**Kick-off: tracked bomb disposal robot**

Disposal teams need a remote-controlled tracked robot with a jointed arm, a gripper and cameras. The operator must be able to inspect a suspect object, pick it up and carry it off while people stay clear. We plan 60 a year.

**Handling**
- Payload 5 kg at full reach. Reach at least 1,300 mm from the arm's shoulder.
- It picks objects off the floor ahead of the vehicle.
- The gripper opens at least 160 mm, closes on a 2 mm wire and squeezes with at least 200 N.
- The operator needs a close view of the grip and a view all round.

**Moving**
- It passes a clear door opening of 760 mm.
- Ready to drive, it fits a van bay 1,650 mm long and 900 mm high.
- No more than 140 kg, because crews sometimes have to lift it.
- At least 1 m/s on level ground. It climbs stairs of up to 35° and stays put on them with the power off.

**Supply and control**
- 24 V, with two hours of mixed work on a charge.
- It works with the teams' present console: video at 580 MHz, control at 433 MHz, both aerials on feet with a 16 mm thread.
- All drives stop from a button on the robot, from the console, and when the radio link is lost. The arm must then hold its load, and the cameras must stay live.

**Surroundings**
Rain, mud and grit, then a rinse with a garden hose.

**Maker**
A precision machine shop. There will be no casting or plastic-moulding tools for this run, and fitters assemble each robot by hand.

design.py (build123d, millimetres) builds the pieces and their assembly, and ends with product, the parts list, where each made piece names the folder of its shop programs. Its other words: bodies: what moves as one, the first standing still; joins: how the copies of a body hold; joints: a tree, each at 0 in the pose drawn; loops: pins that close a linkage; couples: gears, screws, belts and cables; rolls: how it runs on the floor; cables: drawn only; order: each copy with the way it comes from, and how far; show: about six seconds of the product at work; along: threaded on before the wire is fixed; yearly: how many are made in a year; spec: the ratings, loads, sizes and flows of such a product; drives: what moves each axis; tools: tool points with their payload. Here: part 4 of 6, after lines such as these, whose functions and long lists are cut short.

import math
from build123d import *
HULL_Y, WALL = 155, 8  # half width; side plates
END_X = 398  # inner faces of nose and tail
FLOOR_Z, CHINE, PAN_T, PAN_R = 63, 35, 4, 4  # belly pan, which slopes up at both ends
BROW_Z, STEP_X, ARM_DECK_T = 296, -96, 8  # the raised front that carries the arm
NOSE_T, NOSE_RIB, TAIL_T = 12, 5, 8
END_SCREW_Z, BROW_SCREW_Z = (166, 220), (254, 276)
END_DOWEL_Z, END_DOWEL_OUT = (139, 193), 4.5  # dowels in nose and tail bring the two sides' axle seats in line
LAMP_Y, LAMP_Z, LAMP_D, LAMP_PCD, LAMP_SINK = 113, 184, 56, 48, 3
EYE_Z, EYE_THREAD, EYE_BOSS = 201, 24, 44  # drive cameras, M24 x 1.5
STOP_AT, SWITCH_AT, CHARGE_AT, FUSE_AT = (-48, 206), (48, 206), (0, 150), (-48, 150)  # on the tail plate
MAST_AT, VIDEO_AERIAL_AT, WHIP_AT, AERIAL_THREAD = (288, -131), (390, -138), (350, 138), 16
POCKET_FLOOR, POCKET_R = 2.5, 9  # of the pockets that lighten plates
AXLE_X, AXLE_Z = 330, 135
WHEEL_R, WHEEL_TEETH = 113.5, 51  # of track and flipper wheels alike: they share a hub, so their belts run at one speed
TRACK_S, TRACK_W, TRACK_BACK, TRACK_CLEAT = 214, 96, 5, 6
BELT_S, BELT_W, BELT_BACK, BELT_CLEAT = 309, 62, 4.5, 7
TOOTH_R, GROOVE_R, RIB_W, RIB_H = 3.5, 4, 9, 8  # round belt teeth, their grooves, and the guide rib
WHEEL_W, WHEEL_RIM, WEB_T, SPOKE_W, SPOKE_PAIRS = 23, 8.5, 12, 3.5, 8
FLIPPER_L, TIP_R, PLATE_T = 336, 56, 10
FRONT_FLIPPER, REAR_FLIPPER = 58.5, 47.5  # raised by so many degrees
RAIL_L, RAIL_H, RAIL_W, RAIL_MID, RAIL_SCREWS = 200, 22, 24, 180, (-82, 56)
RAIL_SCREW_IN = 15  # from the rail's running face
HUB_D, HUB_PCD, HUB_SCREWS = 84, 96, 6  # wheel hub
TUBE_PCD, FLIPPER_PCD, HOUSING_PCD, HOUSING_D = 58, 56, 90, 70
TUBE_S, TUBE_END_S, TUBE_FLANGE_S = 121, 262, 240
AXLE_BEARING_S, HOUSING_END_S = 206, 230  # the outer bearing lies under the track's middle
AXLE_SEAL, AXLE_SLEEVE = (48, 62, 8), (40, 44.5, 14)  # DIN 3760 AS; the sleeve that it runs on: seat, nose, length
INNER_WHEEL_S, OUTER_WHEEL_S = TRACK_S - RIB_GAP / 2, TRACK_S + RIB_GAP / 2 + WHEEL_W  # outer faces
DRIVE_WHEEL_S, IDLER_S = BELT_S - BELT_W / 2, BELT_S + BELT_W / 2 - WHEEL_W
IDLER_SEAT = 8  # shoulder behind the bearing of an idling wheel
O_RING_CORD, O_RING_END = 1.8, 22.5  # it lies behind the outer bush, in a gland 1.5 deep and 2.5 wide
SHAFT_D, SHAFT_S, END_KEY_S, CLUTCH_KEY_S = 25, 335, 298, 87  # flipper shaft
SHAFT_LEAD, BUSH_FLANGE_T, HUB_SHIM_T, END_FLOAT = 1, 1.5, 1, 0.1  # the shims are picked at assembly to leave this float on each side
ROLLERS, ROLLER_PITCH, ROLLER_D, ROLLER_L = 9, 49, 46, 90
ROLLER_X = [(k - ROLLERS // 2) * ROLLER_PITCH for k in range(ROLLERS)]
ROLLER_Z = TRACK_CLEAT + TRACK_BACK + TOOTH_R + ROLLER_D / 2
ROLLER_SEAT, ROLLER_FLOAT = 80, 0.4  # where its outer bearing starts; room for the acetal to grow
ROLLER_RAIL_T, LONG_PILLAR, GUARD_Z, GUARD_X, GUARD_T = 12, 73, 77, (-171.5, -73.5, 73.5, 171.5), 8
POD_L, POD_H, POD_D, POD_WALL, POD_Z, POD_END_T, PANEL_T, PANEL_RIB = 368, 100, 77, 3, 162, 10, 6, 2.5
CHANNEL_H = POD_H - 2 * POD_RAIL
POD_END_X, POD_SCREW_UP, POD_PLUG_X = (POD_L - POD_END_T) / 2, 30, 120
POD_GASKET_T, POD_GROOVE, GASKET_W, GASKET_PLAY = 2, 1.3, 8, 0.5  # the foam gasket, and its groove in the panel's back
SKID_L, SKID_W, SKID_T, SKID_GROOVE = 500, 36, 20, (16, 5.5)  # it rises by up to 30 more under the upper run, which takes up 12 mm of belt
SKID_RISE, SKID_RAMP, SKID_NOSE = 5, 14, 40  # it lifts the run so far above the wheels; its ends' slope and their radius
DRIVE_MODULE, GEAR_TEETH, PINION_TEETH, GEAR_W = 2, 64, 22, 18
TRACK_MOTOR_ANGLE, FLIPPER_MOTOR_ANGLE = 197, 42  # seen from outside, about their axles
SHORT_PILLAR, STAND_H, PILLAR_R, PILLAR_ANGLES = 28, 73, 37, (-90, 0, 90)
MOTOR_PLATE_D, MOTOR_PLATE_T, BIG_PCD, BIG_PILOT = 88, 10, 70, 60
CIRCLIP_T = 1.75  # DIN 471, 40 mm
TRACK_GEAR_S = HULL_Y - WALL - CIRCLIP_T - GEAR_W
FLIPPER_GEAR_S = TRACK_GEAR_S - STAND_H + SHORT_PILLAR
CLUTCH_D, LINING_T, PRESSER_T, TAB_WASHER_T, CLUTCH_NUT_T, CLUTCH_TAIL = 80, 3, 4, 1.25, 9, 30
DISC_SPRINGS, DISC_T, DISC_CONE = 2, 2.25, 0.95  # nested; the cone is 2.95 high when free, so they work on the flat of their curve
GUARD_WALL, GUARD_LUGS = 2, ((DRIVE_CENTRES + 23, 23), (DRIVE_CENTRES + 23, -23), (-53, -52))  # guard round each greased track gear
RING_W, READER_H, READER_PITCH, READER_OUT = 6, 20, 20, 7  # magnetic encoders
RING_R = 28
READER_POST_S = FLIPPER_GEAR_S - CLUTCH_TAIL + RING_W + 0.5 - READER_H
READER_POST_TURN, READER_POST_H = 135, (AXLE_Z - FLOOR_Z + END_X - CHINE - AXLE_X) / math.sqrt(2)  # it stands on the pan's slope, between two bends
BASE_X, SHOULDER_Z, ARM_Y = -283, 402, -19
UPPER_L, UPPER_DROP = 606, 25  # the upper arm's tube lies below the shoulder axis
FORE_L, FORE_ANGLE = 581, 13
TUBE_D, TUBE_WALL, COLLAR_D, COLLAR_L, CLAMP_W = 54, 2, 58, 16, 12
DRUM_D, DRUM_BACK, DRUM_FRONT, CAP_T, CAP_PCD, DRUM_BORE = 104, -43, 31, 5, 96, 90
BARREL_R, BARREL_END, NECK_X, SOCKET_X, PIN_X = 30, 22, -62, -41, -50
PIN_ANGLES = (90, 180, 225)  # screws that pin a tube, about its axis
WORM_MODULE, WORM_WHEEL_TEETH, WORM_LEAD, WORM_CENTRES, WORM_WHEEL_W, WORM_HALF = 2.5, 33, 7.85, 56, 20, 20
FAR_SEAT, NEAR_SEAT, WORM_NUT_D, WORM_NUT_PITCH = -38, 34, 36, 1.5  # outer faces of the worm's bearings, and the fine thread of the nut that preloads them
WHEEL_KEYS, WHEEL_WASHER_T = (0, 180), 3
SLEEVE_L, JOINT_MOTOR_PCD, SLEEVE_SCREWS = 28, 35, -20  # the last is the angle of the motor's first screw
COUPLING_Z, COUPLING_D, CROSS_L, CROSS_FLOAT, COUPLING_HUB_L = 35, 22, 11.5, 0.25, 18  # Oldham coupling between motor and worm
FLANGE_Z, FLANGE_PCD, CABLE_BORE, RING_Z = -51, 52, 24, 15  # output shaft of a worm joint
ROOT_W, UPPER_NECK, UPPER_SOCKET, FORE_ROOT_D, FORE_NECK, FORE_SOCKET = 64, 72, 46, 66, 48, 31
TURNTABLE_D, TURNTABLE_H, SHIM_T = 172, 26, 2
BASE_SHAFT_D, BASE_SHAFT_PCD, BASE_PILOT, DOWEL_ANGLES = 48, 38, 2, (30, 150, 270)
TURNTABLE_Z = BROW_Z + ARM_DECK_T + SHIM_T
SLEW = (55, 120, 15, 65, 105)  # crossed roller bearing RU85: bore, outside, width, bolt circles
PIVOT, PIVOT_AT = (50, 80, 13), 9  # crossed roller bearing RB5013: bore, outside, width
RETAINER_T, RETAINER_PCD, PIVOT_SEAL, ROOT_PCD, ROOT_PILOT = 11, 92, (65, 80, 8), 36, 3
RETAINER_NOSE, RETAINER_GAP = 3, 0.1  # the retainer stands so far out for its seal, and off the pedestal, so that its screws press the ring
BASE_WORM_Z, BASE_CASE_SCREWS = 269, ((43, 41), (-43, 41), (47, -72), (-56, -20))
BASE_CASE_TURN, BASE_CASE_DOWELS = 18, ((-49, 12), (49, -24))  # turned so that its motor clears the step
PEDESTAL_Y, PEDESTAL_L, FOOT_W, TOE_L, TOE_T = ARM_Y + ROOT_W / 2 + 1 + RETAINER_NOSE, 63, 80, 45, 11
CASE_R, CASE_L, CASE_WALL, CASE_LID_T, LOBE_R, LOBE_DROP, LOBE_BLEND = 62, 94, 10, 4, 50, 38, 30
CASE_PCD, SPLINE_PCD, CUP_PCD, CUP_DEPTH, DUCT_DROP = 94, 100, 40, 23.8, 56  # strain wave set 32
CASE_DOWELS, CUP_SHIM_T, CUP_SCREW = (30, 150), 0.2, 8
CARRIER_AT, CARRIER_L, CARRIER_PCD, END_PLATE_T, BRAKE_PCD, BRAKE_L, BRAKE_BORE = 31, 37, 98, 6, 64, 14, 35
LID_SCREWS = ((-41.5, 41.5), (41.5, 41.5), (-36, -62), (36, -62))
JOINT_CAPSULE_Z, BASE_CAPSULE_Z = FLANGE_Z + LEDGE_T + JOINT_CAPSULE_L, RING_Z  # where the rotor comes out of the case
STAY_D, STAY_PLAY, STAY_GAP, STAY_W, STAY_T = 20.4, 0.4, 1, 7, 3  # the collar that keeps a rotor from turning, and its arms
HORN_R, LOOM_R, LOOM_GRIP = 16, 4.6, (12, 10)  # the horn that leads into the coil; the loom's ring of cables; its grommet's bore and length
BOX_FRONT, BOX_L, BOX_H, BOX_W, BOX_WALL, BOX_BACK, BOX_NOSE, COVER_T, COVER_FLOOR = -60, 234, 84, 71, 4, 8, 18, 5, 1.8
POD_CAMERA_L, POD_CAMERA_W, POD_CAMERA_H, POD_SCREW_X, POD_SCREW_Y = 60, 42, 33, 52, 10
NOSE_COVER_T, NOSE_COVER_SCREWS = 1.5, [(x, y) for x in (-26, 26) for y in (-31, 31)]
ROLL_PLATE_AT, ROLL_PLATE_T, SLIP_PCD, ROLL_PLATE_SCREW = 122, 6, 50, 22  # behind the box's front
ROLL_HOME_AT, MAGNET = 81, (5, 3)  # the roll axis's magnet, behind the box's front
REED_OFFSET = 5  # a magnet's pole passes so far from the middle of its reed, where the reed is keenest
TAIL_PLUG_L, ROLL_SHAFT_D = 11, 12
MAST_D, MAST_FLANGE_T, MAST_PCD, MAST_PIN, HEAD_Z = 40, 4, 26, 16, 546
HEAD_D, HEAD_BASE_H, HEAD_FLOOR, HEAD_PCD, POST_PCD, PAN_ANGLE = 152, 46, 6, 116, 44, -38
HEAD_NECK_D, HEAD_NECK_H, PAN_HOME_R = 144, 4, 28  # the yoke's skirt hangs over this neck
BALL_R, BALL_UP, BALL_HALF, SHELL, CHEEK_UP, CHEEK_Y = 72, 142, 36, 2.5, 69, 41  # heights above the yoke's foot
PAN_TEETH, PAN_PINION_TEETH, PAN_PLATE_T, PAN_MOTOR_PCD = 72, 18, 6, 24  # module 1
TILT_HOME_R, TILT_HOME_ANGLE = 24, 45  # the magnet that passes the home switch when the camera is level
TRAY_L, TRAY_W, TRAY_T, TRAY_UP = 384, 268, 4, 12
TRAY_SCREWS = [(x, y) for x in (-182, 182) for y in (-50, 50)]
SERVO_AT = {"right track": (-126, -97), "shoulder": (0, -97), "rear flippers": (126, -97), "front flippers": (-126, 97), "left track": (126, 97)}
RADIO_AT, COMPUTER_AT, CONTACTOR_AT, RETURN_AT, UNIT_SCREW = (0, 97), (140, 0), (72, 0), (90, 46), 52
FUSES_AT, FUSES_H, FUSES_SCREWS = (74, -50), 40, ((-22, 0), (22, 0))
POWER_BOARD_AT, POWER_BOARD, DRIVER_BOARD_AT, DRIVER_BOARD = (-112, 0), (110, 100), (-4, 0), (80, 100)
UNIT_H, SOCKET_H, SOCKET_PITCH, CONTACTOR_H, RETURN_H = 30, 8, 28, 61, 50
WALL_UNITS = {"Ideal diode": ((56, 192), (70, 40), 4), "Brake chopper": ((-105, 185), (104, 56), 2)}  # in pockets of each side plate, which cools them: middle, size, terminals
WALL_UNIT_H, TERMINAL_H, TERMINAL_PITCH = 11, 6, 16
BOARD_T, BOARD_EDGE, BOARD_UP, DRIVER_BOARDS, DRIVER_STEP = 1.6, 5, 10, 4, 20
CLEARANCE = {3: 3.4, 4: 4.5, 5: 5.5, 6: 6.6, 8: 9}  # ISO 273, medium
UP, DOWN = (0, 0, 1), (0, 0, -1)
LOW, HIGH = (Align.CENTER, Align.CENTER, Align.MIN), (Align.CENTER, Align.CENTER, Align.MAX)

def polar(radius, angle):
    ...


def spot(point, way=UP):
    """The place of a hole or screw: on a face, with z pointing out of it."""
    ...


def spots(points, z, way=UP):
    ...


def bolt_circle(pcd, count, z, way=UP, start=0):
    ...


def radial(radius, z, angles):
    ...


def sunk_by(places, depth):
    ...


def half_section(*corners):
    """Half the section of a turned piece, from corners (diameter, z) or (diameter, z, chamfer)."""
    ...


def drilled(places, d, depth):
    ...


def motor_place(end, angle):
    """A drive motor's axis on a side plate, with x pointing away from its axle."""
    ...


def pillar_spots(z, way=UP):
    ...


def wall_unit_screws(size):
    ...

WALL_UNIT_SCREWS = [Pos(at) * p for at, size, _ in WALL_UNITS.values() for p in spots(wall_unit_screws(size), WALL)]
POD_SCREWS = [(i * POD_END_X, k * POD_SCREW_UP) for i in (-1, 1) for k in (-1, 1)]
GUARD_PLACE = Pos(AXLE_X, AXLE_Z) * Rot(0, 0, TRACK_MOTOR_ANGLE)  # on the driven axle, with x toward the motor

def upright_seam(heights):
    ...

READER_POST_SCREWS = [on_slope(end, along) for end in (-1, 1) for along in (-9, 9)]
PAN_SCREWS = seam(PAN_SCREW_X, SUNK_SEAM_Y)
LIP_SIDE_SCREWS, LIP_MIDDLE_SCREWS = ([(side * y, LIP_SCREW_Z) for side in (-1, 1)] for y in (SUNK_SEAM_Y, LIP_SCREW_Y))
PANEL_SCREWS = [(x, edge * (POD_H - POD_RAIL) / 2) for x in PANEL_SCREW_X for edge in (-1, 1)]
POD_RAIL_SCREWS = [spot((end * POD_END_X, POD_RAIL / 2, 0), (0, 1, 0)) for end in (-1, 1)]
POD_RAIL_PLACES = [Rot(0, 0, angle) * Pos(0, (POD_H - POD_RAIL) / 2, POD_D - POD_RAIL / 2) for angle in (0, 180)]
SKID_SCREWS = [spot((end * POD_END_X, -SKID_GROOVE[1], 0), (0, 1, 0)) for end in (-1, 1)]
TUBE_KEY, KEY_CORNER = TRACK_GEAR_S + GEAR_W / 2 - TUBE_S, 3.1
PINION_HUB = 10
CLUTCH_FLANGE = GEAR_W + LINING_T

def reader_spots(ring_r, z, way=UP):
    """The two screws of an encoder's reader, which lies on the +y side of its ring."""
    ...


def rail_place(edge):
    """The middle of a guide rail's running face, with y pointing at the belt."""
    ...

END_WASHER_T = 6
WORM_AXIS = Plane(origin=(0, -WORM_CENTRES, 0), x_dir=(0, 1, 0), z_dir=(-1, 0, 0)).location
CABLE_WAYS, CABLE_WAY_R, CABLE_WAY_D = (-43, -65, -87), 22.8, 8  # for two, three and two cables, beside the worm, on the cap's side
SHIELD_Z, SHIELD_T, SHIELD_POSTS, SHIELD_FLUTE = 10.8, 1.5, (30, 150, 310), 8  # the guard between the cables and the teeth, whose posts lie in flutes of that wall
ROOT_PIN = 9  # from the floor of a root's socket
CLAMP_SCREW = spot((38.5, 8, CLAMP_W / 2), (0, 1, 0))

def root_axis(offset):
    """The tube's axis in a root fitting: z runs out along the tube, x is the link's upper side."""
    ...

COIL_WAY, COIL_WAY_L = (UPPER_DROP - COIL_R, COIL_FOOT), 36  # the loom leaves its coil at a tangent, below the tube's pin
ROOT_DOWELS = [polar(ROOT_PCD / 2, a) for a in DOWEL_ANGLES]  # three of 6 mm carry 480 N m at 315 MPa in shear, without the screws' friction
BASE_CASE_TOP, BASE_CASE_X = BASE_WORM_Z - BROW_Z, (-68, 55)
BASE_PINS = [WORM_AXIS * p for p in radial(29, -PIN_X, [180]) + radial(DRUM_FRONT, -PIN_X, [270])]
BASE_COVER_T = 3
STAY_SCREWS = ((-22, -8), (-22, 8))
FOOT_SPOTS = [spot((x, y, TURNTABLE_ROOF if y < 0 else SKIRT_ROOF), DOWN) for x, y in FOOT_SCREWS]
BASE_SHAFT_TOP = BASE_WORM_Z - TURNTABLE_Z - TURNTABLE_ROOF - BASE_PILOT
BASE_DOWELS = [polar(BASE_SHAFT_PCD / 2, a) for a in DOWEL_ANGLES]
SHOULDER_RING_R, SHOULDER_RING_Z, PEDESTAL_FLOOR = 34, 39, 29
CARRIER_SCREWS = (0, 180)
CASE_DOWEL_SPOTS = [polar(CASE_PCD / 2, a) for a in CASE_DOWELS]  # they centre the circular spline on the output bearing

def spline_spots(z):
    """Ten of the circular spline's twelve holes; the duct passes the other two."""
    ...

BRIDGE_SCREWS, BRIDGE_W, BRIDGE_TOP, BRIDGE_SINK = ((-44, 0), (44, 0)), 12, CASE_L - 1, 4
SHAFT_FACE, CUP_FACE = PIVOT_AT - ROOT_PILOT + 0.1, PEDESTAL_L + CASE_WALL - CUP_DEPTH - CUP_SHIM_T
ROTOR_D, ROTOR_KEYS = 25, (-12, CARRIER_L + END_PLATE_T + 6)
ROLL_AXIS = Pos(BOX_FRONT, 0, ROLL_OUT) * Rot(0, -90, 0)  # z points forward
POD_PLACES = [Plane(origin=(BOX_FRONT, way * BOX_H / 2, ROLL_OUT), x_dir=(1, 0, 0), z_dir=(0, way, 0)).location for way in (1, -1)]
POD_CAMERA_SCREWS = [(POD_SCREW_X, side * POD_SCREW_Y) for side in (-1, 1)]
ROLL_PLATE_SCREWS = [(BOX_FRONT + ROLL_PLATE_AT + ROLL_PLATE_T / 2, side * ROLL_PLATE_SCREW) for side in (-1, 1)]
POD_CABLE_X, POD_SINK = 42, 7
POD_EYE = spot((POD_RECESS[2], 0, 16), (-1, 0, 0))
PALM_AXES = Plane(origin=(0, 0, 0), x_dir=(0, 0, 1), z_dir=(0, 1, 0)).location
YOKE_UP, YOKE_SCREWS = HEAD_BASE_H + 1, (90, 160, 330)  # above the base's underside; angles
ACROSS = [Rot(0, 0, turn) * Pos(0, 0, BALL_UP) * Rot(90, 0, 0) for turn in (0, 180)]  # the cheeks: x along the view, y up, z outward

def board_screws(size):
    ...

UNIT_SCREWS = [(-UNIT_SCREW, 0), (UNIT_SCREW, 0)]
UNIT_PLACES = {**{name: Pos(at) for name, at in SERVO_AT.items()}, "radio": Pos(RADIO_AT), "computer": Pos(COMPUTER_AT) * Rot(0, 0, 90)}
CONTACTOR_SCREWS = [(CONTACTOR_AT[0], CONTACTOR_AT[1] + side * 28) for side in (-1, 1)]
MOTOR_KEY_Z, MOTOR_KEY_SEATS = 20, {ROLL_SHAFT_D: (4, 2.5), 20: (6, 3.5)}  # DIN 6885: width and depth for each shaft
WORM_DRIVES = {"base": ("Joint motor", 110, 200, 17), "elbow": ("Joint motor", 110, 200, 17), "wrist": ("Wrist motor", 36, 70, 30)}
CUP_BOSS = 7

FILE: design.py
def electronics_box(fins):
    """A case with a foot plate, and three keyed sockets on top."""
    with BuildPart() as box:
        Box(2 * UNIT_SCREW + 12, 64, 3, align=LOW)
        Box(2 * UNIT_SCREW - 12, 64, UNIT_H, align=LOW)
        if fins:
            with Locations(*[(0, side * y, UNIT_H) for side in (-1, 1) for y in (11, 19, 27)]):
                Box(2 * UNIT_SCREW, 5, 6, align=HIGH, mode=Mode.SUBTRACT)
        with Locations(*[(k * SOCKET_PITCH, 0, UNIT_H) for k in (-1, 0, 1)]):
            Box(20, 12, SOCKET_H, align=LOW)
        drilled(spots(UNIT_SCREWS, 3), CLEARANCE[4], 3)
    return box.part


def wall_unit(name):
    """A flat potted case with a row of screw terminals; z = 0 lies on the wall."""
    _, size, terminals = WALL_UNITS[name]
    with BuildPart() as unit:
        with BuildSketch():
            RectangleRounded(*size, 3)
        extrude(amount=-WALL_UNIT_H)
        with Locations((0, 0, -WALL_UNIT_H)):
            with GridLocations(TERMINAL_PITCH, 0, terminals, 1):
                Cylinder(5, TERMINAL_H, align=HIGH)
        drilled(spots(wall_unit_screws(size), 0), 3, 9)
    return unit.part


FUSE_FEEDS, FUSE_WAYS = ((-28, 0), (28, 0)), [(x, y) for x in range(-20, 21, 8) for y in (-6, 6)]


def make_fuse_block():
    """Twelve fused ways, with the fuses on top. One stud feeds the first, the other stud the rest."""
    with BuildPart() as block:
        Box(64, 26, FUSES_H - 6, align=LOW)
        with Locations(*[(x, y, FUSES_H) for x, y in FUSE_WAYS]):
            Box(7, 9, 6, align=HIGH)
        with Locations(*[(x, y, FUSES_H) for x, y in FUSE_FEEDS]):
            Cylinder(3, 6, align=HIGH)
        drilled(spots(FUSES_SCREWS, 0, DOWN), 4, 10)
    return block.part


def make_home_switch():
    with BuildPart() as switch:
        Box(8, 16, 3, align=LOW)
    return switch.part


def make_return_post():
    """An insulator with an M8 stud, on which the negative cores meet."""
    with BuildPart() as post:
        revolve(half_section((0, 0), (22, 0), (22, RETURN_H - 18, 2), (8, RETURN_H - 18), (8, RETURN_H, 0.8), (0, RETURN_H)), Axis.Z)
        drilled([spot((0, 0, 0), DOWN)], 4, 10)
    return post.part


def make_contactor():
    with BuildPart() as contactor:
        with BuildSketch():
            SlotCenterToCenter(56, 14, rotation=90)
        extrude(amount=3)
        Cylinder(20, CONTACTOR_H - 9, align=LOW)
        with Locations((-10, 0, CONTACTOR_H), (10, 0, CONTACTOR_H)):
            Cylinder(4, 9, align=HIGH)
        drilled(spots([(0, -28), (0, 28)], 3), CLEARANCE[4], 3)
    return contactor.part


# ================================================================ where each copy goes, in the order of assembly
PLACES, BODIES, JOINS, JOINTS, COUPLES, LOOPS, DRIVES = {}, {"hull": []}, [], [], [], [], []
FLIP, HERE = Rot(180, 0, 0), Location()
X_WAY, Y_WAY = (1, 0, 0), (0, 1, 0)


def point(place, at=(0, 0, 0)):
    return [round(v, 3) for v in (place * Pos(at)).position]


def heading(place, way=UP):
    return [round(v, 5) for v in (place * Pos(way)).position - place.position]


def lift(z):
    return Pos(0, 0, z)


def turn(angle):
    return Rot(0, 0, angle)


def copy_of(name, place, body):
    PLACES.setdefault(name, []).append(place)
    BODIES.setdefault(body, []).append(f"{name}-{len(PLACES[name])}")
    return BODIES[body][-1]


def join(first, second, how="press"):
    # Bearing rings, bushes, seals and pins are drawn at their nominal size; their own tolerance or spring makes the grip. "glue" on a round seat is retaining compound
    JOINS.append([first, second, how])


def hinge(name, on, place, way=UP, **more):
    """A joint that moves the body of the same name."""
    JOINTS.append({"name": name, "type": "hinge", "on": on, "moves": name, "at": point(place), "axis": heading(place, way), **more})


def couple(follows, drive, between, **how):
    COUPLES.append({"follows": follows, "drive": drive, "between": list(between), **how})


def drive(joint, motor, rated, peak, speed, brake):
    DRIVES.append({"joint": joint, "by": list(motor), "rated": rated, "peak": peak, "speed": speed, "brake": brake})


class Bench:
    """Pieces that are put together in one place. Each comes in from its own +z, unless another way is given."""

    def __init__(self, name, body):
        self.name, self.body, self.steps = name, body, []

    def step(self, copies, place, way, travel, **more):
        moves = {"path": [heading(place, move) for move in way]} if isinstance(way, list) else {"from": heading(place, way), "travel": travel}
        self.steps.append({"put": copies, **moves, **more})

    def put(self, name, place, way=UP, travel=60, body=None, **more):
        copy = copy_of(name, place, body or self.body)
        self.step([copy], place, way, travel, **more)
        return copy

    def several(self, name, frame, places, way=UP, travel=60, body=None):
        for direction in dict.fromkeys(tuple(heading(frame * p, way)) for p in places):
            copies = [copy_of(name, frame * p, body or self.body) for p in places if tuple(heading(frame * p, way)) == direction]
            self.step(copies, HERE, direction, travel)

    def screws(self, kind, m, length, frame, places, body=None, travel=None):
        # Every machine screw goes in with medium thread locker, which is not listed as a join
        self.several(f"{kind} M{m}x{length}", frame, places, UP, travel or length + 8, body)

    def unit(self, parts, way=UP, travel=60):
        """Parts (name, place, body) that are sold as one."""
        copies = [copy_of(*part) for part in parts]
        self.step(copies, parts[0][1], way, travel)
        return copies

    def bearing(self, size, place, outer_body, inner_body, way=UP, travel=60):
        return self.unit([(f"Bearing {size} outer", place, outer_body), (f"Bearing {size} inner", place, inner_body)], way, travel)

    def motor(self, name, place, shaft_turn, shaft_body, way=DOWN, travel=45):
        return self.unit([(f"{name} case", place, self.body), (f"{name} shaft", place * turn(shaft_turn), shaft_body)], way, travel)

    def dowels(self, d, length, frame, places, out, owner, body=None):
        """Pressed into their owner, until they stand so far out of its face."""
        for place in places:
            join(self.put(f"Dowel {d}x{length}", frame * place * lift(out - length), travel=length + 10, body=body), owner)

    def wind(self, name, cord, width, place, body):
        belt, cords = copy_of(name, place, body), [copy_of(cord, place * lift(z), body) for z in (0, -width / 2 - RIB_W / 4)]
        for each in cords:
            join(belt, each, "overmould")
        self.steps.append({"group": f"cured {belt}", "steps": [{"put": cords, "in_place": "wound"}, {"put": [belt], "in_place": "poured"}]})
        self.steps.append({"put": [f"@cured {belt}"], "in_place": "wound"})
        return belt

    def take(self, other, place, way=UP, travel=100, **more):
        self.steps.append({"group": other.name, "steps": other.steps})
        self.step(["@" + other.name], place, way, travel, **more)


CAP, BUTTON, SUNK, GRUB = "Cap screw", "Button screw", "Countersunk screw", "Set screw"
SIDES = {"left": Rot(90, 0, 0), "right": turn(180) * Rot(90, 0, 0)}  # x along the hull, y up, z outward
ENDS = {("left", -1): "front", ("left", 1): "rear", ("right", 1): "front", ("right", -1): "rear"}
WHEELS, PARTS = [], {}


def axle(side, end):
    return SIDES[side] * Pos(end * AXLE_X, AXLE_Z)


def flipper_angle(side, end):
    raised = FRONT_FLIPPER if ENDS[side, end] == "front" else REAR_FLIPPER
    return raised if end > 0 else 180 - raised


def hub_angle(side, end):
    """The wheel hub's angle at which both its wheels lie in the teeth of their belts."""
    return flipper_angle(side, end) + 180


def hub_body(side, end):
    return f"{side} track" if end > 0 else f"{side} idler"


def mesh_angle(gear_angle, toward, ratio, pinion_teeth):
    """The angle of a pinion that lies in the direction toward from its gear."""
    return toward + 180 + 180 / pinion_teeth + (toward - gear_angle) * ratio


def outward(side):
    """Hinges across the hull all turn about +y."""
    return DOWN if side == "left" else UP


def fit_axle(bench, side, end):
    place, body = axle(side, end), hub_body(side, end)
    seat = place * lift(HULL_Y - WALL)
    cartridge = Bench(f"{body} bearings", "hull")
    housing = cartridge.put("Axle housing", seat)
    bearings = [cartridge.bearing("6908", seat, "hull", body, DOWN, 20), cartridge.bearing("6908", place * lift(AXLE_BEARING_S), "hull", body, UP, 30)]
    join(cartridge.put("Axle seal", place * lift(HOUSING_END_S - AXLE_SEAL[2]), travel=20), housing)
    bench.take(cartridge, place, UP, 30)
    bench.screws(SUNK, 5, 12, seat, bolt_circle(HOUSING_PCD, 4, WALL + 6, start=45), travel=90)

    shaft, spun = Bench(f"{body} shaft", body), place * turn(hub_angle(side, end))
    PARTS[body, "tube"] = tube = shaft.put("Tube shaft", spun * lift(TUBE_S))
    join(shaft.put("Shaft bush", spun * lift(TUBE_S) * FLIP, travel=30), tube)
    join(shaft.put("Axle sleeve", spun * lift(TUBE_FLANGE_S - 8) * FLIP, travel=120), tube, "glue")
    bench.take(shaft, place, UP, 120)
    for outer, inner in bearings:
        join(outer, housing)
        join(inner, tube)
    bench.put("Circlip 40", spun * lift(TRACK_GEAR_S + GEAR_W), DOWN, 40, body)
    hinge(body, "hull", place * lift(TRACK_S), outward(side))
    if end > 0:
        bench.put("Key 12x6x18", spun * Pos(20 - 3.9, 0, TUBE_S + TUBE_KEY), [(8, 0, 0), (0, 0, -40)], body=body)
        PARTS[body, "gear"] = bench.put("Track gear", spun * lift(TRACK_GEAR_S), DOWN, 40, body)
        bench.put("Circlip 40", spun * lift(TRACK_GEAR_S - CIRCLIP_T), DOWN, 20, body)
        guard = SIDES[side] * GUARD_PLACE * lift(HULL_Y - WALL)
        bench.put("Gear guard", guard, DOWN, 40)
        bench.screws(BUTTON, 4, 8, guard, spots(GUARD_LUGS, -3, DOWN), travel=40)


def fit_drive_motor(bench, side, end):
    """The track motor at +x, or the flipper motor at -x."""
    if end > 0:
        joint, name, angle, length, gear_angle = hub_body(side, end), "Track motor", TRACK_MOTOR_ANGLE, SHORT_PILLAR, hub_angle(side, end)
    else:
        joint, name, angle, length, gear_angle = f"{ENDS[side, end]} flippers", "Flipper motor", FLIPPER_MOTOR_ANGLE, STAND_H, flipper_angle(side, end)
    on_wall, body = SIDES[side] * motor_place(end, angle), f"{joint} pinion"
    face = on_wall * lift(HULL_Y - WALL - length - MOTOR_PLATE_T)
    phase = mesh_angle(gear_angle, angle, GEAR_TEETH / PINION_TEETH, PINION_TEETH) - angle
    spun, pinion_z = face * turn(phase), MOTOR_PLATE_T + SHORT_PILLAR - CIRCLIP_T - GEAR_W

    motor = Bench(f"{joint} motor", "hull")
    PARTS[joint, "motor"] = motor.motor(name, face, phase, body)
    motor.put("Key 6x6x25", spun * Pos(6.5, 0, MOTOR_KEY_Z), X_WAY, 40, body)
    PARTS[joint, "pinion"] = motor.put("Drive pinion", spun * lift(pinion_z), body=body)
    motor.screws(GRUB, 5, 8, spun, radial(18, pinion_z - PINION_HUB / 2, [180]), body, 30)

    mount = Bench(f"{joint} mount", "hull")
    mount.put("Motor plate", face)
    if end > 0:
        mount.several("Short pillar", face, pillar_spots(MOTOR_PLATE_T))
    else:
        mount.put("Motor stand", face * lift(MOTOR_PLATE_T))
    mount.screws(SUNK, 6, 20, face, pillar_spots(0, DOWN))
    mount.take(motor, face, DOWN, 50)
    mount.screws(CAP, 6, 20, face, bolt_circle(BIG_PCD, 4, MOTOR_PLATE_T, start=45), travel=90)
    bench.take(mount, face, DOWN, 50)
    bench.screws(SUNK, 6, 20, on_wall, pillar_spots(HULL_Y))
    hinge(body, "hull", face, outward(side))


def fit_pod(bench, side):
    pod = SIDES[side] * Pos(0, POD_Z, HULL_Y)
    channel = bench.put("Pod channel", pod)
    for end in (-1, 1):
        join(bench.put("Pod end", pod * Plane(origin=(end * POD_END_X, 0, POD_WALL), x_dir=UP, z_dir=(-1, 0, 0)).location, X_WAY, 80), channel, "glue")
    bench.screws(CAP, 5, 20, pod, spots(POD_SCREWS, -WALL, DOWN))
    for rail in POD_RAIL_PLACES:
        join(bench.put("Pod rail", pod * rail, Y_WAY, 20), channel, "glue")
        bench.screws(SUNK, 3, 20, pod * rail, POD_RAIL_SCREWS)
    join(bench.put("Battery socket", pod * Pos(POD_PLUG_X, 0, -WALL), DOWN, 30), f"{side.title()} side plate-1", "glue")
    bench.put("Battery pack", pod * lift(POD_WALL), travel=100)
    lid = Bench(f"{side} pod lid", "hull")
    panel = lid.put("Side panel", pod * lift(POD_D))
    join(lid.put("Pod gasket", pod * lift(POD_D + POD_GROOVE - POD_GASKET_T), DOWN, 10), panel, "glue")
    bench.take(lid, pod, UP, 30)
    bench.screws(SUNK, 3, 16, pod, spots(PANEL_SCREWS, POD_D + PANEL_T))

    top = AXLE_Z + WHEEL_R + SKID_RISE - TOOTH_R
    gap = top - POD_Z - CHANNEL_H / 2
    skid, jack = SIDES[side] * Pos(0, top, TRACK_S), Bench(f"{side} tensioner", "hull")
    jack.put("Track skid", skid)
    jack.screws(SUNK, 6, 90, skid, SKID_SCREWS)
    for depth in (SKID_T + 5.2, gap - 5.2, gap):  # the lower two jack the skid against the belt, and lock each other
        jack.several("Nut M6", skid, sunk_by(SKID_SCREWS, depth - SKID_GROOVE[1]), DOWN, 80)
    bench.take(jack, skid, Y_WAY, 60)


def fit_rollers(bench, side):
    rail = SIDES[side] * lift(HULL_Y)
    guard = rail * Pos(0, GUARD_Z, ROLLER_RAIL_T + LONG_PILLAR)
    bench.put("Roller rail", rail, travel=100)
    bench.several("Long pillar", rail, [Pos(x, GUARD_Z, ROLLER_RAIL_T) for x in GUARD_X])
    bench.screws(CAP, 6, 30, rail, spots([(x, GUARD_Z) for x in GUARD_X], -WALL, DOWN))
    bench.put("Roller guard", guard, travel=30)
    bench.screws(SUNK, 6, 20, guard, spots([(x, 0) for x in GUARD_X], GUARD_T))
    for k, x in enumerate(ROLLER_X):
        body, place = f"{side} roller {k + 1}", rail * Pos(x, ROLLER_Z, ROLLER_RAIL_T + 2)
        unit = Bench(body, "hull")
        PARTS[side, k] = roller = unit.put("Road roller", place, body=body)
        join(unit.bearing("6901", place, body, "hull", DOWN, 15)[0], roller)
        unit.put("Roller sleeve", place * lift(6), travel=90)
        join(unit.bearing("6901", place * lift(ROLLER_SEAT), body, "hull", UP, 15)[0], roller)
        unit.put("Roller axle", place * lift(ROLLER_SEAT + 6), travel=110)
        unit.put("Roller shim", place * lift(-2), DOWN, 20)
        bench.take(unit, place, UP, 110)
        hinge(body, "hull", place * lift(ROLLER_L / 2), outward(side))

def wall_unit_place(side, name):
    return SIDES[side] * Pos(*WALL_UNITS[name][0], HULL_Y - POCKET_FLOOR)


def side_frame(side):
    bench = Bench(f"{side} side", "hull")
    bench.put(f"{side.title()} side plate", SIDES[side] * lift(HULL_Y - WALL))
    for name in WALL_UNITS:
        bench.put(name, wall_unit_place(side, name), DOWN, 30)
    bench.screws(SUNK, 3, 10, SIDES[side] * lift(HULL_Y - WALL), WALL_UNIT_SCREWS)
    fit_pod(bench, side)
    fit_rollers(bench, side)
    for end in (-1, 1):
        fit_axle(bench, side, end)
        fit_drive_motor(bench, side, end)
    return bench


def fit_reader(bench, frame, ring_r, body=None, way=UP, travel=30):
    """frame: on the ring's axis, in the reader's mounting face."""
    reader = bench.put("Encoder reader", frame * Pos(0, ring_r + READER_OUT), way, travel, body)
    bench.screws(CAP, 3, 20, frame, reader_spots(ring_r, READER_H - 3), body, travel + 20)
    return reader


def flipper_axis(side):
    """The body and frame of the flipper shaft whose clutch lies on this side."""
    return f"{ENDS[side, -1]} flippers", axle(side, -1) * turn(flipper_angle(side, -1))


def fit_clutch(bench, side):
    body, spun = flipper_axis(side)
    place, clutch = spun * lift(FLIPPER_GEAR_S), Bench(f"{body} clutch", body)
    hub = clutch.put("Clutch hub", place)
    clutch.put("Clutch lining", place * lift(GEAR_W), DOWN)
    gear = clutch.put("Flipper gear", place, DOWN)
    z, springs = 0, [("Disc spring", DISC_T + DISC_CONE * (k == 0)) for k in range(DISC_SPRINGS)]
    for name, thickness in (("Clutch lining", LINING_T), ("Clutch presser", PRESSER_T), *springs, ("Tab washer", TAB_WASHER_T), ("Clutch nut", CLUTCH_NUT_T)):
        z -= thickness
        clutch.put(name, place * lift(z), DOWN, 40)
    join(clutch.put("Encoder ring", place * lift(-CLUTCH_TAIL), DOWN, 20), hub, "glue")
    bench.take(clutch, axle(side, -1) * turn(FLIPPER_MOTOR_ANGLE), (-1, 0, 0), 150)
    hinge(body, "hull", axle(side, -1), outward(side), range=[-180, 180])  # endless, but the controller lets only one pair at a time pass between the axles
    couple(f"{body} pinion", body, (PARTS[body, "pinion"], gear), ratio=-GEAR_TEETH / PINION_TEETH)
    drive(body, PARTS[body, "motor"], 270, 320, 30, True)


def fit_flipper_shaft(bench, side):
    body, spun = flipper_axis(side)
    bench.put("Flipper shaft", spun, UP, 2 * SHAFT_S, body)
    bench.put("Key 8x7x50", spun * Pos(SHAFT_D / 2 - 4, 0, CLUTCH_KEY_S), [(0, 0, -64), (20, 0, 0), (*polar(150, 90 - flipper_angle(side, -1)), 0)], body=body)
    bench.screws(GRUB, 5, 20, spun * lift(FLIPPER_GEAR_S), radial(35.5, CLUTCH_FLANGE + 4.5, [0]), body, 30)
    sensor, post = Bench(f"{body} sensor", "hull"), axle(side, -1) * lift(READER_POST_S) * turn(READER_POST_TURN)
    sensor.put("Reader post", post)
    fit_reader(sensor, post, RING_R)
    bench.take(sensor, post, Y_WAY, 60)


def seal_axle(bench, side, end):
    """The O-ring goes on after the flipper shaft is through, so that no key seat is pushed past it."""
    body, spun = hub_body(side, end), axle(side, end) * turn(hub_angle(side, end))
    bench.put("Shaft O-ring", spun * lift(TUBE_END_S - O_RING_END + O_RING_CORD / 2), travel=110, body=body)
    join(bench.put("Shaft bush", spun * lift(TUBE_END_S), travel=110, body=body), PARTS[body, "tube"])


def fit_track(bench, side):
    """The track slides sideways onto the inner wheels; the outer wheels follow, and shut its guide rib in."""
    hubs, wheels, outer = {hub_body(side, end): axle(side, end) * turn(hub_angle(side, end)) for end in (-1, 1)}, [], {}
    for body, spun in hubs.items():
        hub = Bench(f"{body} hub", body)
        hub.put("Wheel hub", spun * lift(INNER_WHEEL_S))
        wheels.append(hub.put("Track wheel", spun * lift(INNER_WHEEL_S) * FLIP, travel=30))
        hub.screws(CAP, 5, 20, spun, bolt_circle(HUB_PCD, HUB_SCREWS, INNER_WHEEL_S - WEB_T, DOWN), travel=40)
        bench.take(hub, spun, UP, 180)
        bench.screws(CAP, 6, 16, spun, bolt_circle(TUBE_PCD, 6, TUBE_FLANGE_S + 8), body, 140)
    track, joint = bench.wind("Main track", "Track cord", TRACK_W, axle("left", -1) * lift(TRACK_S if side == "left" else -TRACK_S), "hull"), hub_body(side, 1)
    for body, spun in hubs.items():
        outer[body] = bench.put("Track wheel", spun * lift(OUTER_WHEEL_S) * FLIP, DOWN, 130, body)
        bench.put("Wheel spacer", spun * lift(OUTER_WHEEL_S), travel=110, body=body)
        PARTS[body, "belt wheel"] = bench.put("Flipper drive wheel", spun * lift(DRIVE_WHEEL_S), travel=70, body=body)
        bench.screws(CAP, 5, 70, spun, bolt_circle(HUB_PCD, HUB_SCREWS, DRIVE_WHEEL_S + WEB_T), body, 120)
    couple(f"{joint} pinion", joint, (PARTS[joint, "pinion"], PARTS[joint, "gear"]), ratio=-GEAR_TEETH / PINION_TEETH)
    couple(hub_body(side, -1), joint, wheels, belt=track)
    for k, x in enumerate(ROLLER_X):
        nearer = hub_body(side, 1 if x >= 0 else -1)
        couple(f"{side} roller {k + 1}", nearer, (PARTS[side, k], outer[nearer]), belt=track)
    WHEELS.append([joint, wheels[1]])
    drive(joint, PARTS[joint, "motor"], 43, 100, 600, True)


def fit_idler(bench, name, wheel_name, place, body):
    """A wheel on one bearing; place is its inner face."""
    unit = Bench(name, name)
    wheel = unit.put(wheel_name, place)
    outer, inner = unit.bearing("3805", place * lift(IDLER_SEAT), name, body, UP, 25)
    join(outer, wheel, "glue")
    bench.take(unit, place, UP, 40)
    hinge(name, body, Pos(point(place, (0, 0, IDLER_SEAT + 5))), Y_WAY)
    return {name: wheel}


def fit_flipper(bench, side, end):
    body, name = f"{ENDS[side, end]} flippers", f"{ENDS[side, end]} {side}"
    spun = axle(side, end) * turn(flipper_angle(side, end))
    middle, arm, idlers = spun * lift(BELT_S), Bench(f"{name} flipper", body), {}
    arm.put("Flipper plate", middle)
    arm.put("Flipper hub", middle * lift(-PLATE_T / 2), DOWN, 30)
    arm.screws(CAP, 6, 16, middle, bolt_circle(FLIPPER_PCD, 6, -PLATE_T / 2 - 8, DOWN, start=30), travel=50)
    for face, which in ((HERE, "outer"), (FLIP, "inner")):
        for edge in (-1, 1):
            rail = middle * face * rail_place(edge) * lift(PLATE_T / 2)
            arm.put("Guide rail", rail, travel=30)
            arm.screws(BUTTON, 4, 12, rail, spots([(x, -RAIL_SCREW_IN) for x in RAIL_SCREWS], 5), travel=35)
        tip = middle * face * Pos(FLIPPER_L, 0)
        arm.put("Tip sleeve", tip * lift(PLATE_T / 2), travel=20)
        idlers.update(fit_idler(arm, f"{name} {which} tip wheel", "Tip wheel", tip * lift(IDLER_S - BELT_S), body))
        arm.put("End washer" if which == "outer" else "Tip nut", tip * lift(SHAFT_S - BELT_S), travel=20)
    arm.screws(SUNK, 8, 65, spun, [Pos(FLIPPER_L, 0, SHAFT_S + END_WASHER_T)])

    bench.put("Hub shim", spun * lift(TUBE_END_S + BUSH_FLANGE_T + END_FLOAT), travel=80, body=body)
    bench.put("Key 8x7x40", spun * Pos(SHAFT_D / 2 - 4, 0, END_KEY_S), [(8, 0, 0), (0, 0, 70)], body=body)
    bench.take(arm, spun, UP, 90)
    idlers.update(fit_idler(bench, f"{name} outer wheel", "Flipper outer wheel", spun * turn(180) * lift(IDLER_S), body))
    bench.put("End washer", spun * lift(SHAFT_S), travel=20, body=body)
    bench.screws(SUNK, 8, 20, spun, [lift(SHAFT_S + END_WASHER_T)], body)
    belt = bench.wind("Flipper belt", "Flipper cord", BELT_W, middle, body)
    for joint, wheel in idlers.items():
        couple(joint, hub_body(side, end), (wheel, PARTS[hub_body(side, end), "belt wheel"]), belt=belt)


NOSE = Plane(origin=(-END_X, 0, 0), x_dir=(0, -1, 0), z_dir=(-1, 0, 0)).location
TAIL = Plane(origin=(END_X, 0, 0), x_dir=(0, 1, 0), z_dir=(1, 0, 0)).location
BROW, STEP = NOSE * lift(NOSE_T - WALL), TAIL * lift(STEP_X - WALL - END_X)
TRAY = lift(FLOOR_Z + TRAY_UP)


def nose():
    bench = Bench("nose", "hull")
    bench.put("Nose plate", NOSE)
    for side in (-1, 1):
        lamp = NOSE * Pos(side * LAMP_Y, LAMP_Z)
        bench.put("Lamp", lamp * lift(NOSE_T - LAMP_SINK), travel=20)
        bench.put("Lamp bezel", lamp * lift(NOSE_T - LAMP_SINK), travel=20)
        bench.screws(BUTTON, 3, 12, lamp, bolt_circle(LAMP_PCD, 3, 0, DOWN, start=90))
    bench.put("Bullet camera", NOSE * Pos(0, EYE_Z, NOSE_T), travel=40)
    join(bench.put("Microphone", NOSE * Pos(0, 232, NOSE_T - 6), DOWN, 20), "Nose plate-1", "glue")
    return bench


def tail():
    bench = Bench("tail", "hull")
    bench.put("Tail plate", TAIL)
    bench.put("Bullet camera", TAIL * Pos(0, EYE_Z, TAIL_T), travel=40)
    for name, at in (("Stop button", STOP_AT), ("Main switch", SWITCH_AT), ("Charge socket", CHARGE_AT), ("Charge fuse", FUSE_AT)):
        bench.put(name, TAIL * Pos(at) * lift(TAIL_T))
        bench.put("Panel nut", TAIL * Pos(at) * FLIP)
    return bench


def electronics():
    bench, top = Bench("electronics", "hull"), TRAY * lift(TRAY_T)
    bench.put("Electronics tray", TRAY)
    bench.several("Tray standoff", lift(FLOOR_Z), [Pos(at) for at in TRAY_SCREWS], DOWN, 20)
    bench.screws(BUTTON, 4, 8, top, spots(TRAY_SCREWS, 0))
    for name, place in UNIT_PLACES.items():
        bench.put("Servo drive" if name in SERVO_AT else name.title(), top * place)
        bench.screws(BUTTON, 4, 8, top * place, spots(UNIT_SCREWS, 3), travel=50)
    bench.put("Contactor", top * Pos(CONTACTOR_AT))
    bench.screws(BUTTON, 4, 8, top, spots(CONTACTOR_SCREWS, 3), travel=70)
    bench.put("Return post", top * Pos(RETURN_AT))
    bench.put("Fuse block", top * Pos(FUSES_AT))
    bench.screws(BUTTON, 4, 12, TRAY, spots([RETURN_AT], 0, DOWN) + [Pos(FUSES_AT) * p for p in spots(FUSES_SCREWS, 0, DOWN)])
    for name, at, size, count in (("Power board", POWER_BOARD_AT, POWER_BOARD, 1), ("Driver board", DRIVER_BOARD_AT, DRIVER_BOARD, DRIVER_BOARDS)):
        level = top * Pos(at)
        for k in range(count):
            bench.several("Stack standoff" if k else "Board standoff", level, spots(board_screws(size), 0))
            level *= lift(DRIVER_STEP if k else BOARD_UP)
            bench.put(name, level)
            level *= lift(BOARD_T)
        bench.screws(BUTTON, 3, 6, level, spots(board_screws(size), 0))
    return bench


def fit_end_plate(bench, plate, frame, thickness):
    for place in spots(upright_seam(END_DOWEL_Z), 0):
        bench.dowels(4, 14, frame, [place], END_DOWEL_OUT, "Left side plate-1" if point(frame * place)[1] < 0 else "Right side plate-1")
    bench.take(plate, frame, UP, 60)
    bench.screws(BUTTON, 4, thickness + 8, frame, spots(upright_seam(END_SCREW_Z), thickness))


def chassis():
    # Plates, decks and covers meet metal to metal on a film of non-setting flange sealant, which is not drawn
    bench = Bench("chassis", "hull")
    bench.take(side_frame("left"), SIDES["left"])
    bench.take(side_frame("right"), SIDES["right"], UP, 300)
    for side in SIDES:
        fit_clutch(bench, side)
    fit_end_plate(bench, nose(), NOSE, NOSE_T)
    for side in SIDES:
        fit_flipper_shaft(bench, side)
    fit_end_plate(bench, tail(), TAIL, TAIL_T)
    for side, end in ENDS:
        seal_axle(bench, side, end)
    bench.put("Belly pan", lift(FLOOR_Z), DOWN, 80)
    bench.screws(SUNK, 4, 12, lift(FLOOR_Z), spots(PAN_SCREWS, -PAN_T, DOWN) + READER_POST_SCREWS, travel=50)
    for frame, thickness in ((NOSE, NOSE_T), (TAIL, TAIL_T)):
        bench.screws(SUNK, 4, thickness + 8, frame, spots(LIP_SIDE_SCREWS, thickness))
        bench.screws(SUNK, 4, thickness, frame, spots(LIP_MIDDLE_SCREWS, thickness))
    bench.take(electronics(), HERE, UP, 250)
    bench.screws(SUNK, 4, 10, HERE, spots(TRAY_SCREWS, FLOOR_Z - PAN_T, DOWN), travel=50)
    bench.put("Brow plate", BROW, travel=30)
    bench.screws(BUTTON, 4, 16, BROW, spots(upright_seam(BROW_SCREW_Z), WALL))
    return bench


# ---------------------------------------------------------------- the arm's frames
BASE = Pos(BASE_X, 0, BASE_WORM_Z) * Rot(0, 180, 0)
BASE_CASE = BASE * turn(BASE_CASE_TURN)
TURNTABLE = Pos(BASE_X, 0, TURNTABLE_Z)
PEDESTAL = Pos(BASE_X, PEDESTAL_Y, SHOULDER_Z) * SIDES["right"]
CASE = PEDESTAL * lift(PEDESTAL_L)
UPPER_ARM = Pos(BASE_X, ARM_Y, SHOULDER_Z) * SIDES["left"]
ELBOW = UPPER_ARM * Pos(UPPER_L, WORM_CENTRES - UPPER_DROP)
FOREARM = ELBOW * lift(FLANGE_Z - ROOT_W / 2) * Rot(0, 180, 0) * turn(FORE_ANGLE)
WRIST = FOREARM * Pos(FORE_L, WORM_CENTRES)
BOX = WRIST * turn(-FORE_ANGLE) * lift(FLANGE_Z) * Rot(0, 180, 0)
ROLL = BOX * ROLL_AXIS
PALM = ROLL * PALM_AXES
ROLL_SWITCH = BOX * Pos(BOX_FRONT + ROLL_HOME_AT + REED_OFFSET, 0, BOX_BACK) * turn(-90)
HEAD = Pos(*MAST_AT, HEAD_Z)
YOKE = HEAD * lift(YOKE_UP) * turn(PAN_ANGLE)
BALL = YOKE * lift(BALL_UP)
PAN_SWITCH = YOKE * Pos(-PAN_HOME_R, 0, PAN_PLATE_T)
TILT_SWITCH = YOKE * ACROSS[0] * turn(TILT_HOME_ANGLE - 90) * Pos(0, TILT_HOME_R + REED_OFFSET, CHEEK_Y)


def fit_worm_wheel(bench, frame, body, shaft):
    """The wheel, its washer, keys and circlip, and the encoder ring, on an output shaft that is in place."""
    bench.put("Wheel washer", frame * lift(-WORM_WHEEL_W / 2 - WHEEL_WASHER_T), body=body)
    for angle in WHEEL_KEYS:
        bench.put("Key 12x8x20", frame * turn(angle) * Pos(20 - 5, 0), [(6, 0, 0), (0, 0, 60)], body=body)
    wheel = bench.put("Worm wheel", frame, body=body)
    bench.put("Circlip 40", frame * lift(WORM_WHEEL_W / 2), travel=40, body=body)
    join(bench.put("Encoder ring", frame * lift(RING_Z), travel=40, body=body), shaft, "glue")
    return wheel


def fit_worm(bench, joint, frame, wheel_angle, wheel, housing, far_bearing, sleeve_turn=0):
    """Presses the near bearing onto the worm, screws both in past the wheel, and returns the gear motor on its sleeve, to be put in next."""
    body, phase = f"{joint} worm", (wheel_angle - 270) * WORM_WHEEL_TEETH
    axis, pressed = frame * WORM_AXIS, Bench(f"{joint} worm and bearing", body)
    worm = pressed.put("Worm", axis * turn(phase))
    _, near = pressed.bearing("7202", axis * lift(NEAR_SEAT - 11), bench.body, body)
    join(near, worm)
    bench.take(pressed, axis, UP, 120, lead=WORM_LEAD, at=point(axis))
    join(far_bearing[1], worm, "glue")
    join(far_bearing[0], housing)  # the near one's outer ring slides, and follows the nut
    bench.put("Worm nut", axis * lift(NEAR_SEAT))
    cross = axis * turn(phase) * lift(COUPLING_Z + CROSS_FLOAT)
    bench.put("Coupling cross", cross, body=body)
    geared, sleeve, hub = Bench(f"{joint} gear motor", bench.body), axis * lift(-SOCKET_X) * turn(sleeve_turn), cross * lift(CROSS_L + CROSS_FLOAT)
    name, *rating = WORM_DRIVES[joint]
    motor = geared.motor(name, sleeve * lift(SLEEVE_L) * FLIP, sleeve_turn - phase, body)
    geared.put("Coupling hub", hub, DOWN, 30, body)
    geared.screws(GRUB, 5, 6, hub, radial(10, COUPLING_HUB_L / 2, [0]), body, 20)
    unit = Bench(f"{joint} motor", bench.body)
    unit.put("Motor sleeve", sleeve)
    unit.take(geared, sleeve, UP, 40)
    unit.screws(SUNK, 4, 35, sleeve, bolt_circle(JOINT_MOTOR_PCD, 4, 0, DOWN, start=SLEEVE_SCREWS))
    hinge(body, bench.body, axis)
    couple(body, joint, (worm, wheel), ratio=WORM_WHEEL_TEETH)
    drive(joint, motor, *rating, True)
    return unit


def far_worm_bearing(bench, joint, frame):
    return bench.bearing("7202", frame * WORM_AXIS * lift(FAR_SEAT), bench.body, f"{joint} worm", UP, 125)


def fit_clamp(bench, axis, neck):
    place = axis * lift(neck + COLLAR_L - CLAMP_W)
    return bench.put("Tube clamp", place, travel=25), place


def tighten_clamp(bench, clamp, fitting, tube):
    bench.screws(CAP, 4, 16, clamp[1], [CLAMP_SCREW], travel=45)
    join(clamp[0], fitting, "clamp")
    join(fitting, tube, "clamp")


def fit_slip_ring(bench, kind, place, shaft, joint, link, way):
    """Its case turns with the output shaft, bonded with neutral silicone so that it can be pushed out again; its rotor stays with the link before."""
    stator, _ = bench.unit([(f"{kind} slip ring stator", place, joint), (f"{kind} slip ring rotor", place, link)], way, 100)
    join(stator, shaft, "glue")


def worm_joint(joint, frame, wheel_angle, link, tube_name, **travel):
    """A drum with its drive, on the end of a link's tube."""
    bench, spun = Bench(f"{joint} drum", link), frame * turn(wheel_angle)
    drum = bench.put("Joint drum", frame)
    far = far_worm_bearing(bench, joint, frame)
    back = bench.bearing("6908", frame * lift(DRUM_BACK), link, joint, DOWN, 20)
    shaft = bench.put("Joint shaft", spun, DOWN, 70, joint)  # a tube from the cap's side backs the inner ring
    front = bench.bearing("6908", frame * lift(-25), link, joint)  # pressed by both rings at once
    for outer, inner in (back, front):
        join(outer, drum)
        join(inner, shaft)
    motor = fit_worm(bench, joint, frame, wheel_angle, fit_worm_wheel(bench, spun, joint, shaft), drum, far)
    axis = frame * WORM_AXIS
    bench.take(motor, axis, UP, 50)
    clamp = fit_clamp(bench, axis, -NECK_X)
    tube = bench.put(tube_name, axis * lift(-SOCKET_X) * turn(CABLE_WAYS[1]), travel=150)
    bench.screws(SUNK, 4, 12, axis, radial(BARREL_R - 0.2, -PIN_X, PIN_ANGLES))
    tighten_clamp(bench, clamp, drum, tube)

    fit_slip_ring(bench, "Joint", frame * lift(JOINT_CAPSULE_Z) * turn(SHIELD_POSTS[1]), shaft, joint, link, UP)
    bench.put("Cable guard", frame, travel=30)
    cap = Bench(f"{joint} cap", link)
    cap.put("Joint cap", frame * lift(DRUM_FRONT))
    fit_reader(cap, frame * lift(DRUM_FRONT) * Rot(0, 180, 0), RING_R)
    bench.take(cap, frame, UP, 30)
    bench.screws(SUNK, 3, 10, frame, bolt_circle(CAP_PCD, 4, DRUM_FRONT + CAP_T))
    hinge(joint, link, frame, **travel)
    return bench, tube


def fit_link(bench, frame, root, offset, neck, socket, drum, tube):
    axis, body = frame * root_axis(offset), bench.body
    clamp = fit_clamp(bench, axis, neck)
    bench.take(drum, axis, UP, 50)
    pin = bench.put("Spring pin", frame * Pos(socket + ROOT_PIN, offset, -30), travel=70, body=body)
    join(pin, root)
    tighten_clamp(bench, clamp, root, tube)


def shoulder_motor():
    bench, carrier, rotor = Bench("shoulder motor", "base"), CASE * lift(CARRIER_AT), "shoulder rotor"
    housing = bench.put("Motor carrier", carrier)
    front = bench.bearing("6805", carrier * lift(2), "base", rotor)
    stator = bench.put("Shoulder stator", carrier * lift(12.5))
    join(front[0], housing, "glue")
    join(stator, housing, "glue")
    core = Bench("shoulder rotor", rotor)
    shaft = core.put("Rotor shaft", carrier)
    magnets = core.put("Shoulder rotor", carrier * lift(12.5))
    join(magnets, shaft, "glue")
    bench.take(core, carrier, UP, 70)
    back, lid = carrier * lift(CARRIER_L), Bench("shoulder end plate", "base")
    plate = lid.put("Motor end plate", back)
    rear = lid.bearing("6805", back * lift(-3), "base", rotor, DOWN, 20)
    bench.take(lid, back, UP, 30)
    bench.screws(SUNK, 4, 12, back, bolt_circle(CARRIER_PCD, 4, END_PLATE_T, start=45))
    join(rear[0], plate, "glue")
    for _, inner in (front, rear):
        join(inner, shaft)
    for z in ROTOR_KEYS:
        bench.put("Key 4x4x10", carrier * Pos(ROTOR_D / 2 - 2.5, 0, z), X_WAY, 55, rotor)
    brake = back * lift(END_PLATE_T)
    bench.unit([("Brake body", brake, "base"), ("Brake rotor", brake, rotor)], UP, 25)
    bench.screws(CAP, 3, 16, brake, bolt_circle(BRAKE_PCD, 3, BRAKE_L - 3, start=90))
    PARTS["wave generator"] = bench.put("Wave generator", CASE * lift(CASE_WALL), DOWN, 30, rotor)
    join(PARTS["wave generator"], shaft, "glue")
    drive("shoulder", (stator, magnets), 200, 480, 15, True)  # the motor gives 1.9 N m x 160 x 0.7 = 213 N m without a break, and the reducer bears 281 N m on average
    return bench


def shoulder():
    bench, spline = Bench("shoulder", "base"), CASE * lift(CASE_WALL)
    pedestal, seat = bench.put("Shoulder pedestal", PEDESTAL), PEDESTAL * lift(PIVOT_AT)
    _, inner = bench.unit([("Pivot bearing outer", seat, "base"), ("Pivot bearing inner", seat, "shoulder")], DOWN, 25)
    retainer = bench.put("Bearing retainer", PEDESTAL, DOWN, 20)
    bench.screws(SUNK, 4, 25, PEDESTAL, bolt_circle(RETAINER_PCD, 8, -RETAINER_NOSE, DOWN, start=22.5))
    join(bench.put("Pivot seal", PEDESTAL * lift(PIVOT_SEAL[2] - RETAINER_NOSE) * FLIP, travel=20), retainer)
    fit_reader(bench, PEDESTAL * lift(PEDESTAL_FLOOR) * turn(180), SHOULDER_RING_R, travel=40)
    shaft = bench.put("Shoulder shaft", PEDESTAL, travel=70, body="shoulder")
    join(inner, shaft)
    bench.dowels(6, 20, PEDESTAL, spots(ROOT_DOWELS, SHAFT_FACE, DOWN), 9.5, shaft, "shoulder")
    join(bench.put("Shoulder encoder ring", PEDESTAL * lift(SHOULDER_RING_Z), travel=40, body="shoulder"), shaft, "glue")
    bench.dowels(6, 20, CASE, spots(CASE_DOWEL_SPOTS, 0), 8.5, pedestal)
    bench.put("Shoulder case", CASE, travel=20)
    bench.screws(SUNK, 5, 20, CASE, bolt_circle(CASE_PCD, 6, CASE_WALL), travel=110)
    bench.put("Cup shim", PEDESTAL * lift(CUP_FACE), travel=120, body="shoulder")  # eight screws of class 12.9 at 25 kN carry 600 N m at a friction of 0.15; the shim is a reserve for blows
    cup = bench.put("Flexspline", spline, travel=120, body="shoulder")
    bench.screws(CAP, CUP_SCREW, 20, spline, bolt_circle(CUP_PCD, 8, CUP_BOSS - CUP_DEPTH, start=22.5), "shoulder", 130)
    bench.put("Circular spline", spline, travel=100)
    bench.screws(CAP, 5, 20, CASE, spline_spots(CASE_WALL + 14), travel=100)
    bench.take(shoulder_motor(), CASE, UP, 100)
    bench.screws(SUNK, 5, 12, CASE, radial(CASE_R, CARRIER_AT + CARRIER_L / 2, CARRIER_SCREWS))
    hinge("shoulder", "base", UPPER_ARM, range=[0, 180], after={"elbow": -160})
    hinge("shoulder rotor", "base", CASE * lift(CARRIER_AT + 20), DOWN)
    couple("shoulder rotor", "shoulder", (PARTS["wave generator"], cup), ratio=-160, unit=True)
    return bench


def fit_loom_guides(bench, root):
    """The loom is drawn through sleeve and horn, wound into its coil and led out through the grommet; then the case is shut."""
    sleeve = bench.put("Cable sleeve", CASE, travel=200, body="base")
    bench.screws(CAP, 3, 20, CASE, spots(BRIDGE_SCREWS, BRIDGE_TOP - BRIDGE_SINK), "base")
    join(bench.put("Cable horn", UPPER_ARM, body="base"), sleeve, "glue")  # neutral silicone; the keys take the torque
    join(bench.put("Loom grommet", UPPER_ARM * root_axis(-UPPER_DROP) * Pos(*COIL_WAY, UPPER_SOCKET - LOOM_GRIP[1])), root, "glue")
    bench.put("Shoulder lid", CASE * lift(CASE_L), travel=20, body="base")
    bench.screws(BUTTON, 3, 10, CASE, spots(LID_SCREWS, CASE_L + CASE_LID_T), "base")

def arm_base():
    top = Bench("turntable", "base")
    top.put("Turntable", TURNTABLE)
    spindle = Bench("base shaft", "base")
    shaft = spindle.put("Base shaft", BASE)
    spindle.dowels(6, 20, BASE, spots(BASE_DOWELS, BASE_SHAFT_TOP, DOWN), 6.5, shaft)
    top.take(spindle, BASE, UP, 30)
    top.screws(SUNK, 5, 20, TURNTABLE, bolt_circle(BASE_SHAFT_PCD, 6, TURNTABLE_H))
    fit_slip_ring(top, "Base", BASE * lift(BASE_CAPSULE_Z) * turn(90), shaft, "base", "hull", DOWN)
    top.take(shoulder(), TURNTABLE, UP, 40)
    top.screws(SUNK, 6, 20, TURNTABLE, FOOT_SPOTS, travel=90)
    outer, _ = top.unit([("Slew bearing outer", TURNTABLE, "base"), ("Slew bearing inner", TURNTABLE, "hull")], DOWN, 80)
    top.screws(CAP, 5, 20, TURNTABLE, bolt_circle(SLEW[4], 8, 5.4, DOWN, start=22.5))
    join(top.put("Slew seal", TURNTABLE, DOWN, 80), outer)

    bench = Bench("arm", "hull")
    deck = bench.put("Arm deck", lift(BROW_Z))
    bench.dowels(6, 20, BASE_CASE, spots(BASE_CASE_DOWELS, BASE_CASE_TOP), 20 - ARM_DECK_T, deck)
    bench.put("Slew shim", TURNTABLE * lift(-SHIM_T))
    bench.take(top, TURNTABLE, UP, 70)
    bench.screws(CAP, 5, 20, Pos(BASE_X, 0, BROW_Z), bolt_circle(SLEW[3], 8, 0, DOWN), travel=70)
    wheel = fit_worm_wheel(bench, BASE, "base", shaft)
    box = Bench("base gear case", "hull")
    case, far = box.put("Base gear case", BASE_CASE), far_worm_bearing(box, "base", BASE_CASE)
    bench.take(box, BASE_CASE, UP, 70)
    bench.screws(CAP, 5, 65, BASE_CASE, spots(BASE_CASE_SCREWS, DRUM_FRONT))
    bench.take(fit_worm(bench, "base", BASE_CASE, -BASE_CASE_TURN, wheel, case, far, 90), BASE_CASE * WORM_AXIS, UP, 50)
    bench.screws(SUNK, 4, 12, BASE_CASE, BASE_PINS)
    cover = Bench("base cover", "hull")
    cover.put("Base gear cover", BASE_CASE * lift(DRUM_FRONT))
    fit_reader(cover, BASE_CASE * lift(DRUM_FRONT) * Rot(0, 180, 0), RING_R)
    cover.put("Rotor stay", BASE, DOWN, 30)
    cover.screws(BUTTON, 3, 6, BASE, spots(STAY_SCREWS, DRUM_FRONT - STAY_T, DOWN))
    bench.take(cover, BASE_CASE, UP, 30)
    bench.screws(BUTTON, 3, 8, BASE_CASE, bolt_circle(CAP_PCD, 4, DRUM_FRONT + BASE_COVER_T))
    hinge("base", "hull", BASE * lift(BASE_WORM_Z - TURNTABLE_Z), range=[-180, 180], after={"elbow": -160, "shoulder": 90})  # the controller keeps the arm off mast, aerials and flippers
    return bench


def wrist_box():
    bench, plate = Bench("wrist box", "wrist"), ROLL * lift(-ROLL_PLATE_AT - ROLL_PLATE_T)
    box = bench.put("Wrist box", BOX)
    join(bench.put("Home switch", ROLL_SWITCH, travel=80), box, "glue")
    for pod in POD_PLACES:
        join(bench.put("Grommet", BOX * pod * Pos(POD_CABLE_X, 0), travel=20), box, "snap")
        bench.put("Camera pod", BOX * pod, travel=20)
        bench.screws(CAP, 4, 30, BOX * pod, spots(POD_CAMERA_SCREWS, POD_CAMERA_H - POD_SINK))
        bench.put("Bullet camera", BOX * pod * POD_EYE, travel=40)
    unit = Bench("roll motor", "wrist")
    drive("wrist roll", unit.motor("Roll motor", plate, 0, "wrist roll"), 15, 22, 60, False)
    unit.put("Key 4x4x25", plate * Pos(ROLL_SHAFT_D / 2 - 2.5, 0, MOTOR_KEY_Z), X_WAY, 30, "wrist roll")
    unit.put("Roll motor plate", plate)
    unit.screws(SUNK, 4, 12, plate, bolt_circle(JOINT_MOTOR_PCD, 4, ROLL_PLATE_T, start=45))
    slip = plate * lift(ROLL_PLATE_T)
    PARTS["roll slip ring"] = unit.unit([("Roll slip ring stator", slip, "wrist"), ("Roll slip ring rotor", slip * lift(1), "wrist roll")], UP, 30)[1]
    unit.screws(BUTTON, 3, 8, slip, bolt_circle(SLIP_PCD, 2, 3, start=90), travel=30)
    bench.take(unit, BOX, UP, 80)
    bench.screws(SUNK, 3, 16, BOX, spots(ROLL_PLATE_SCREWS, 0, DOWN))
    PARTS["roll bearings"] = [bench.bearing("6809", ROLL * lift(z), "wrist", "wrist roll", UP, 25) for z in (-14, -7)]
    for outer, _ in PARTS["roll bearings"]:
        join(outer, box, "glue")
    bench.put("Nose cover", ROLL, travel=20)
    bench.screws(BUTTON, 3, 10, ROLL, spots(NOSE_COVER_SCREWS, NOSE_COVER_T))
    return bench
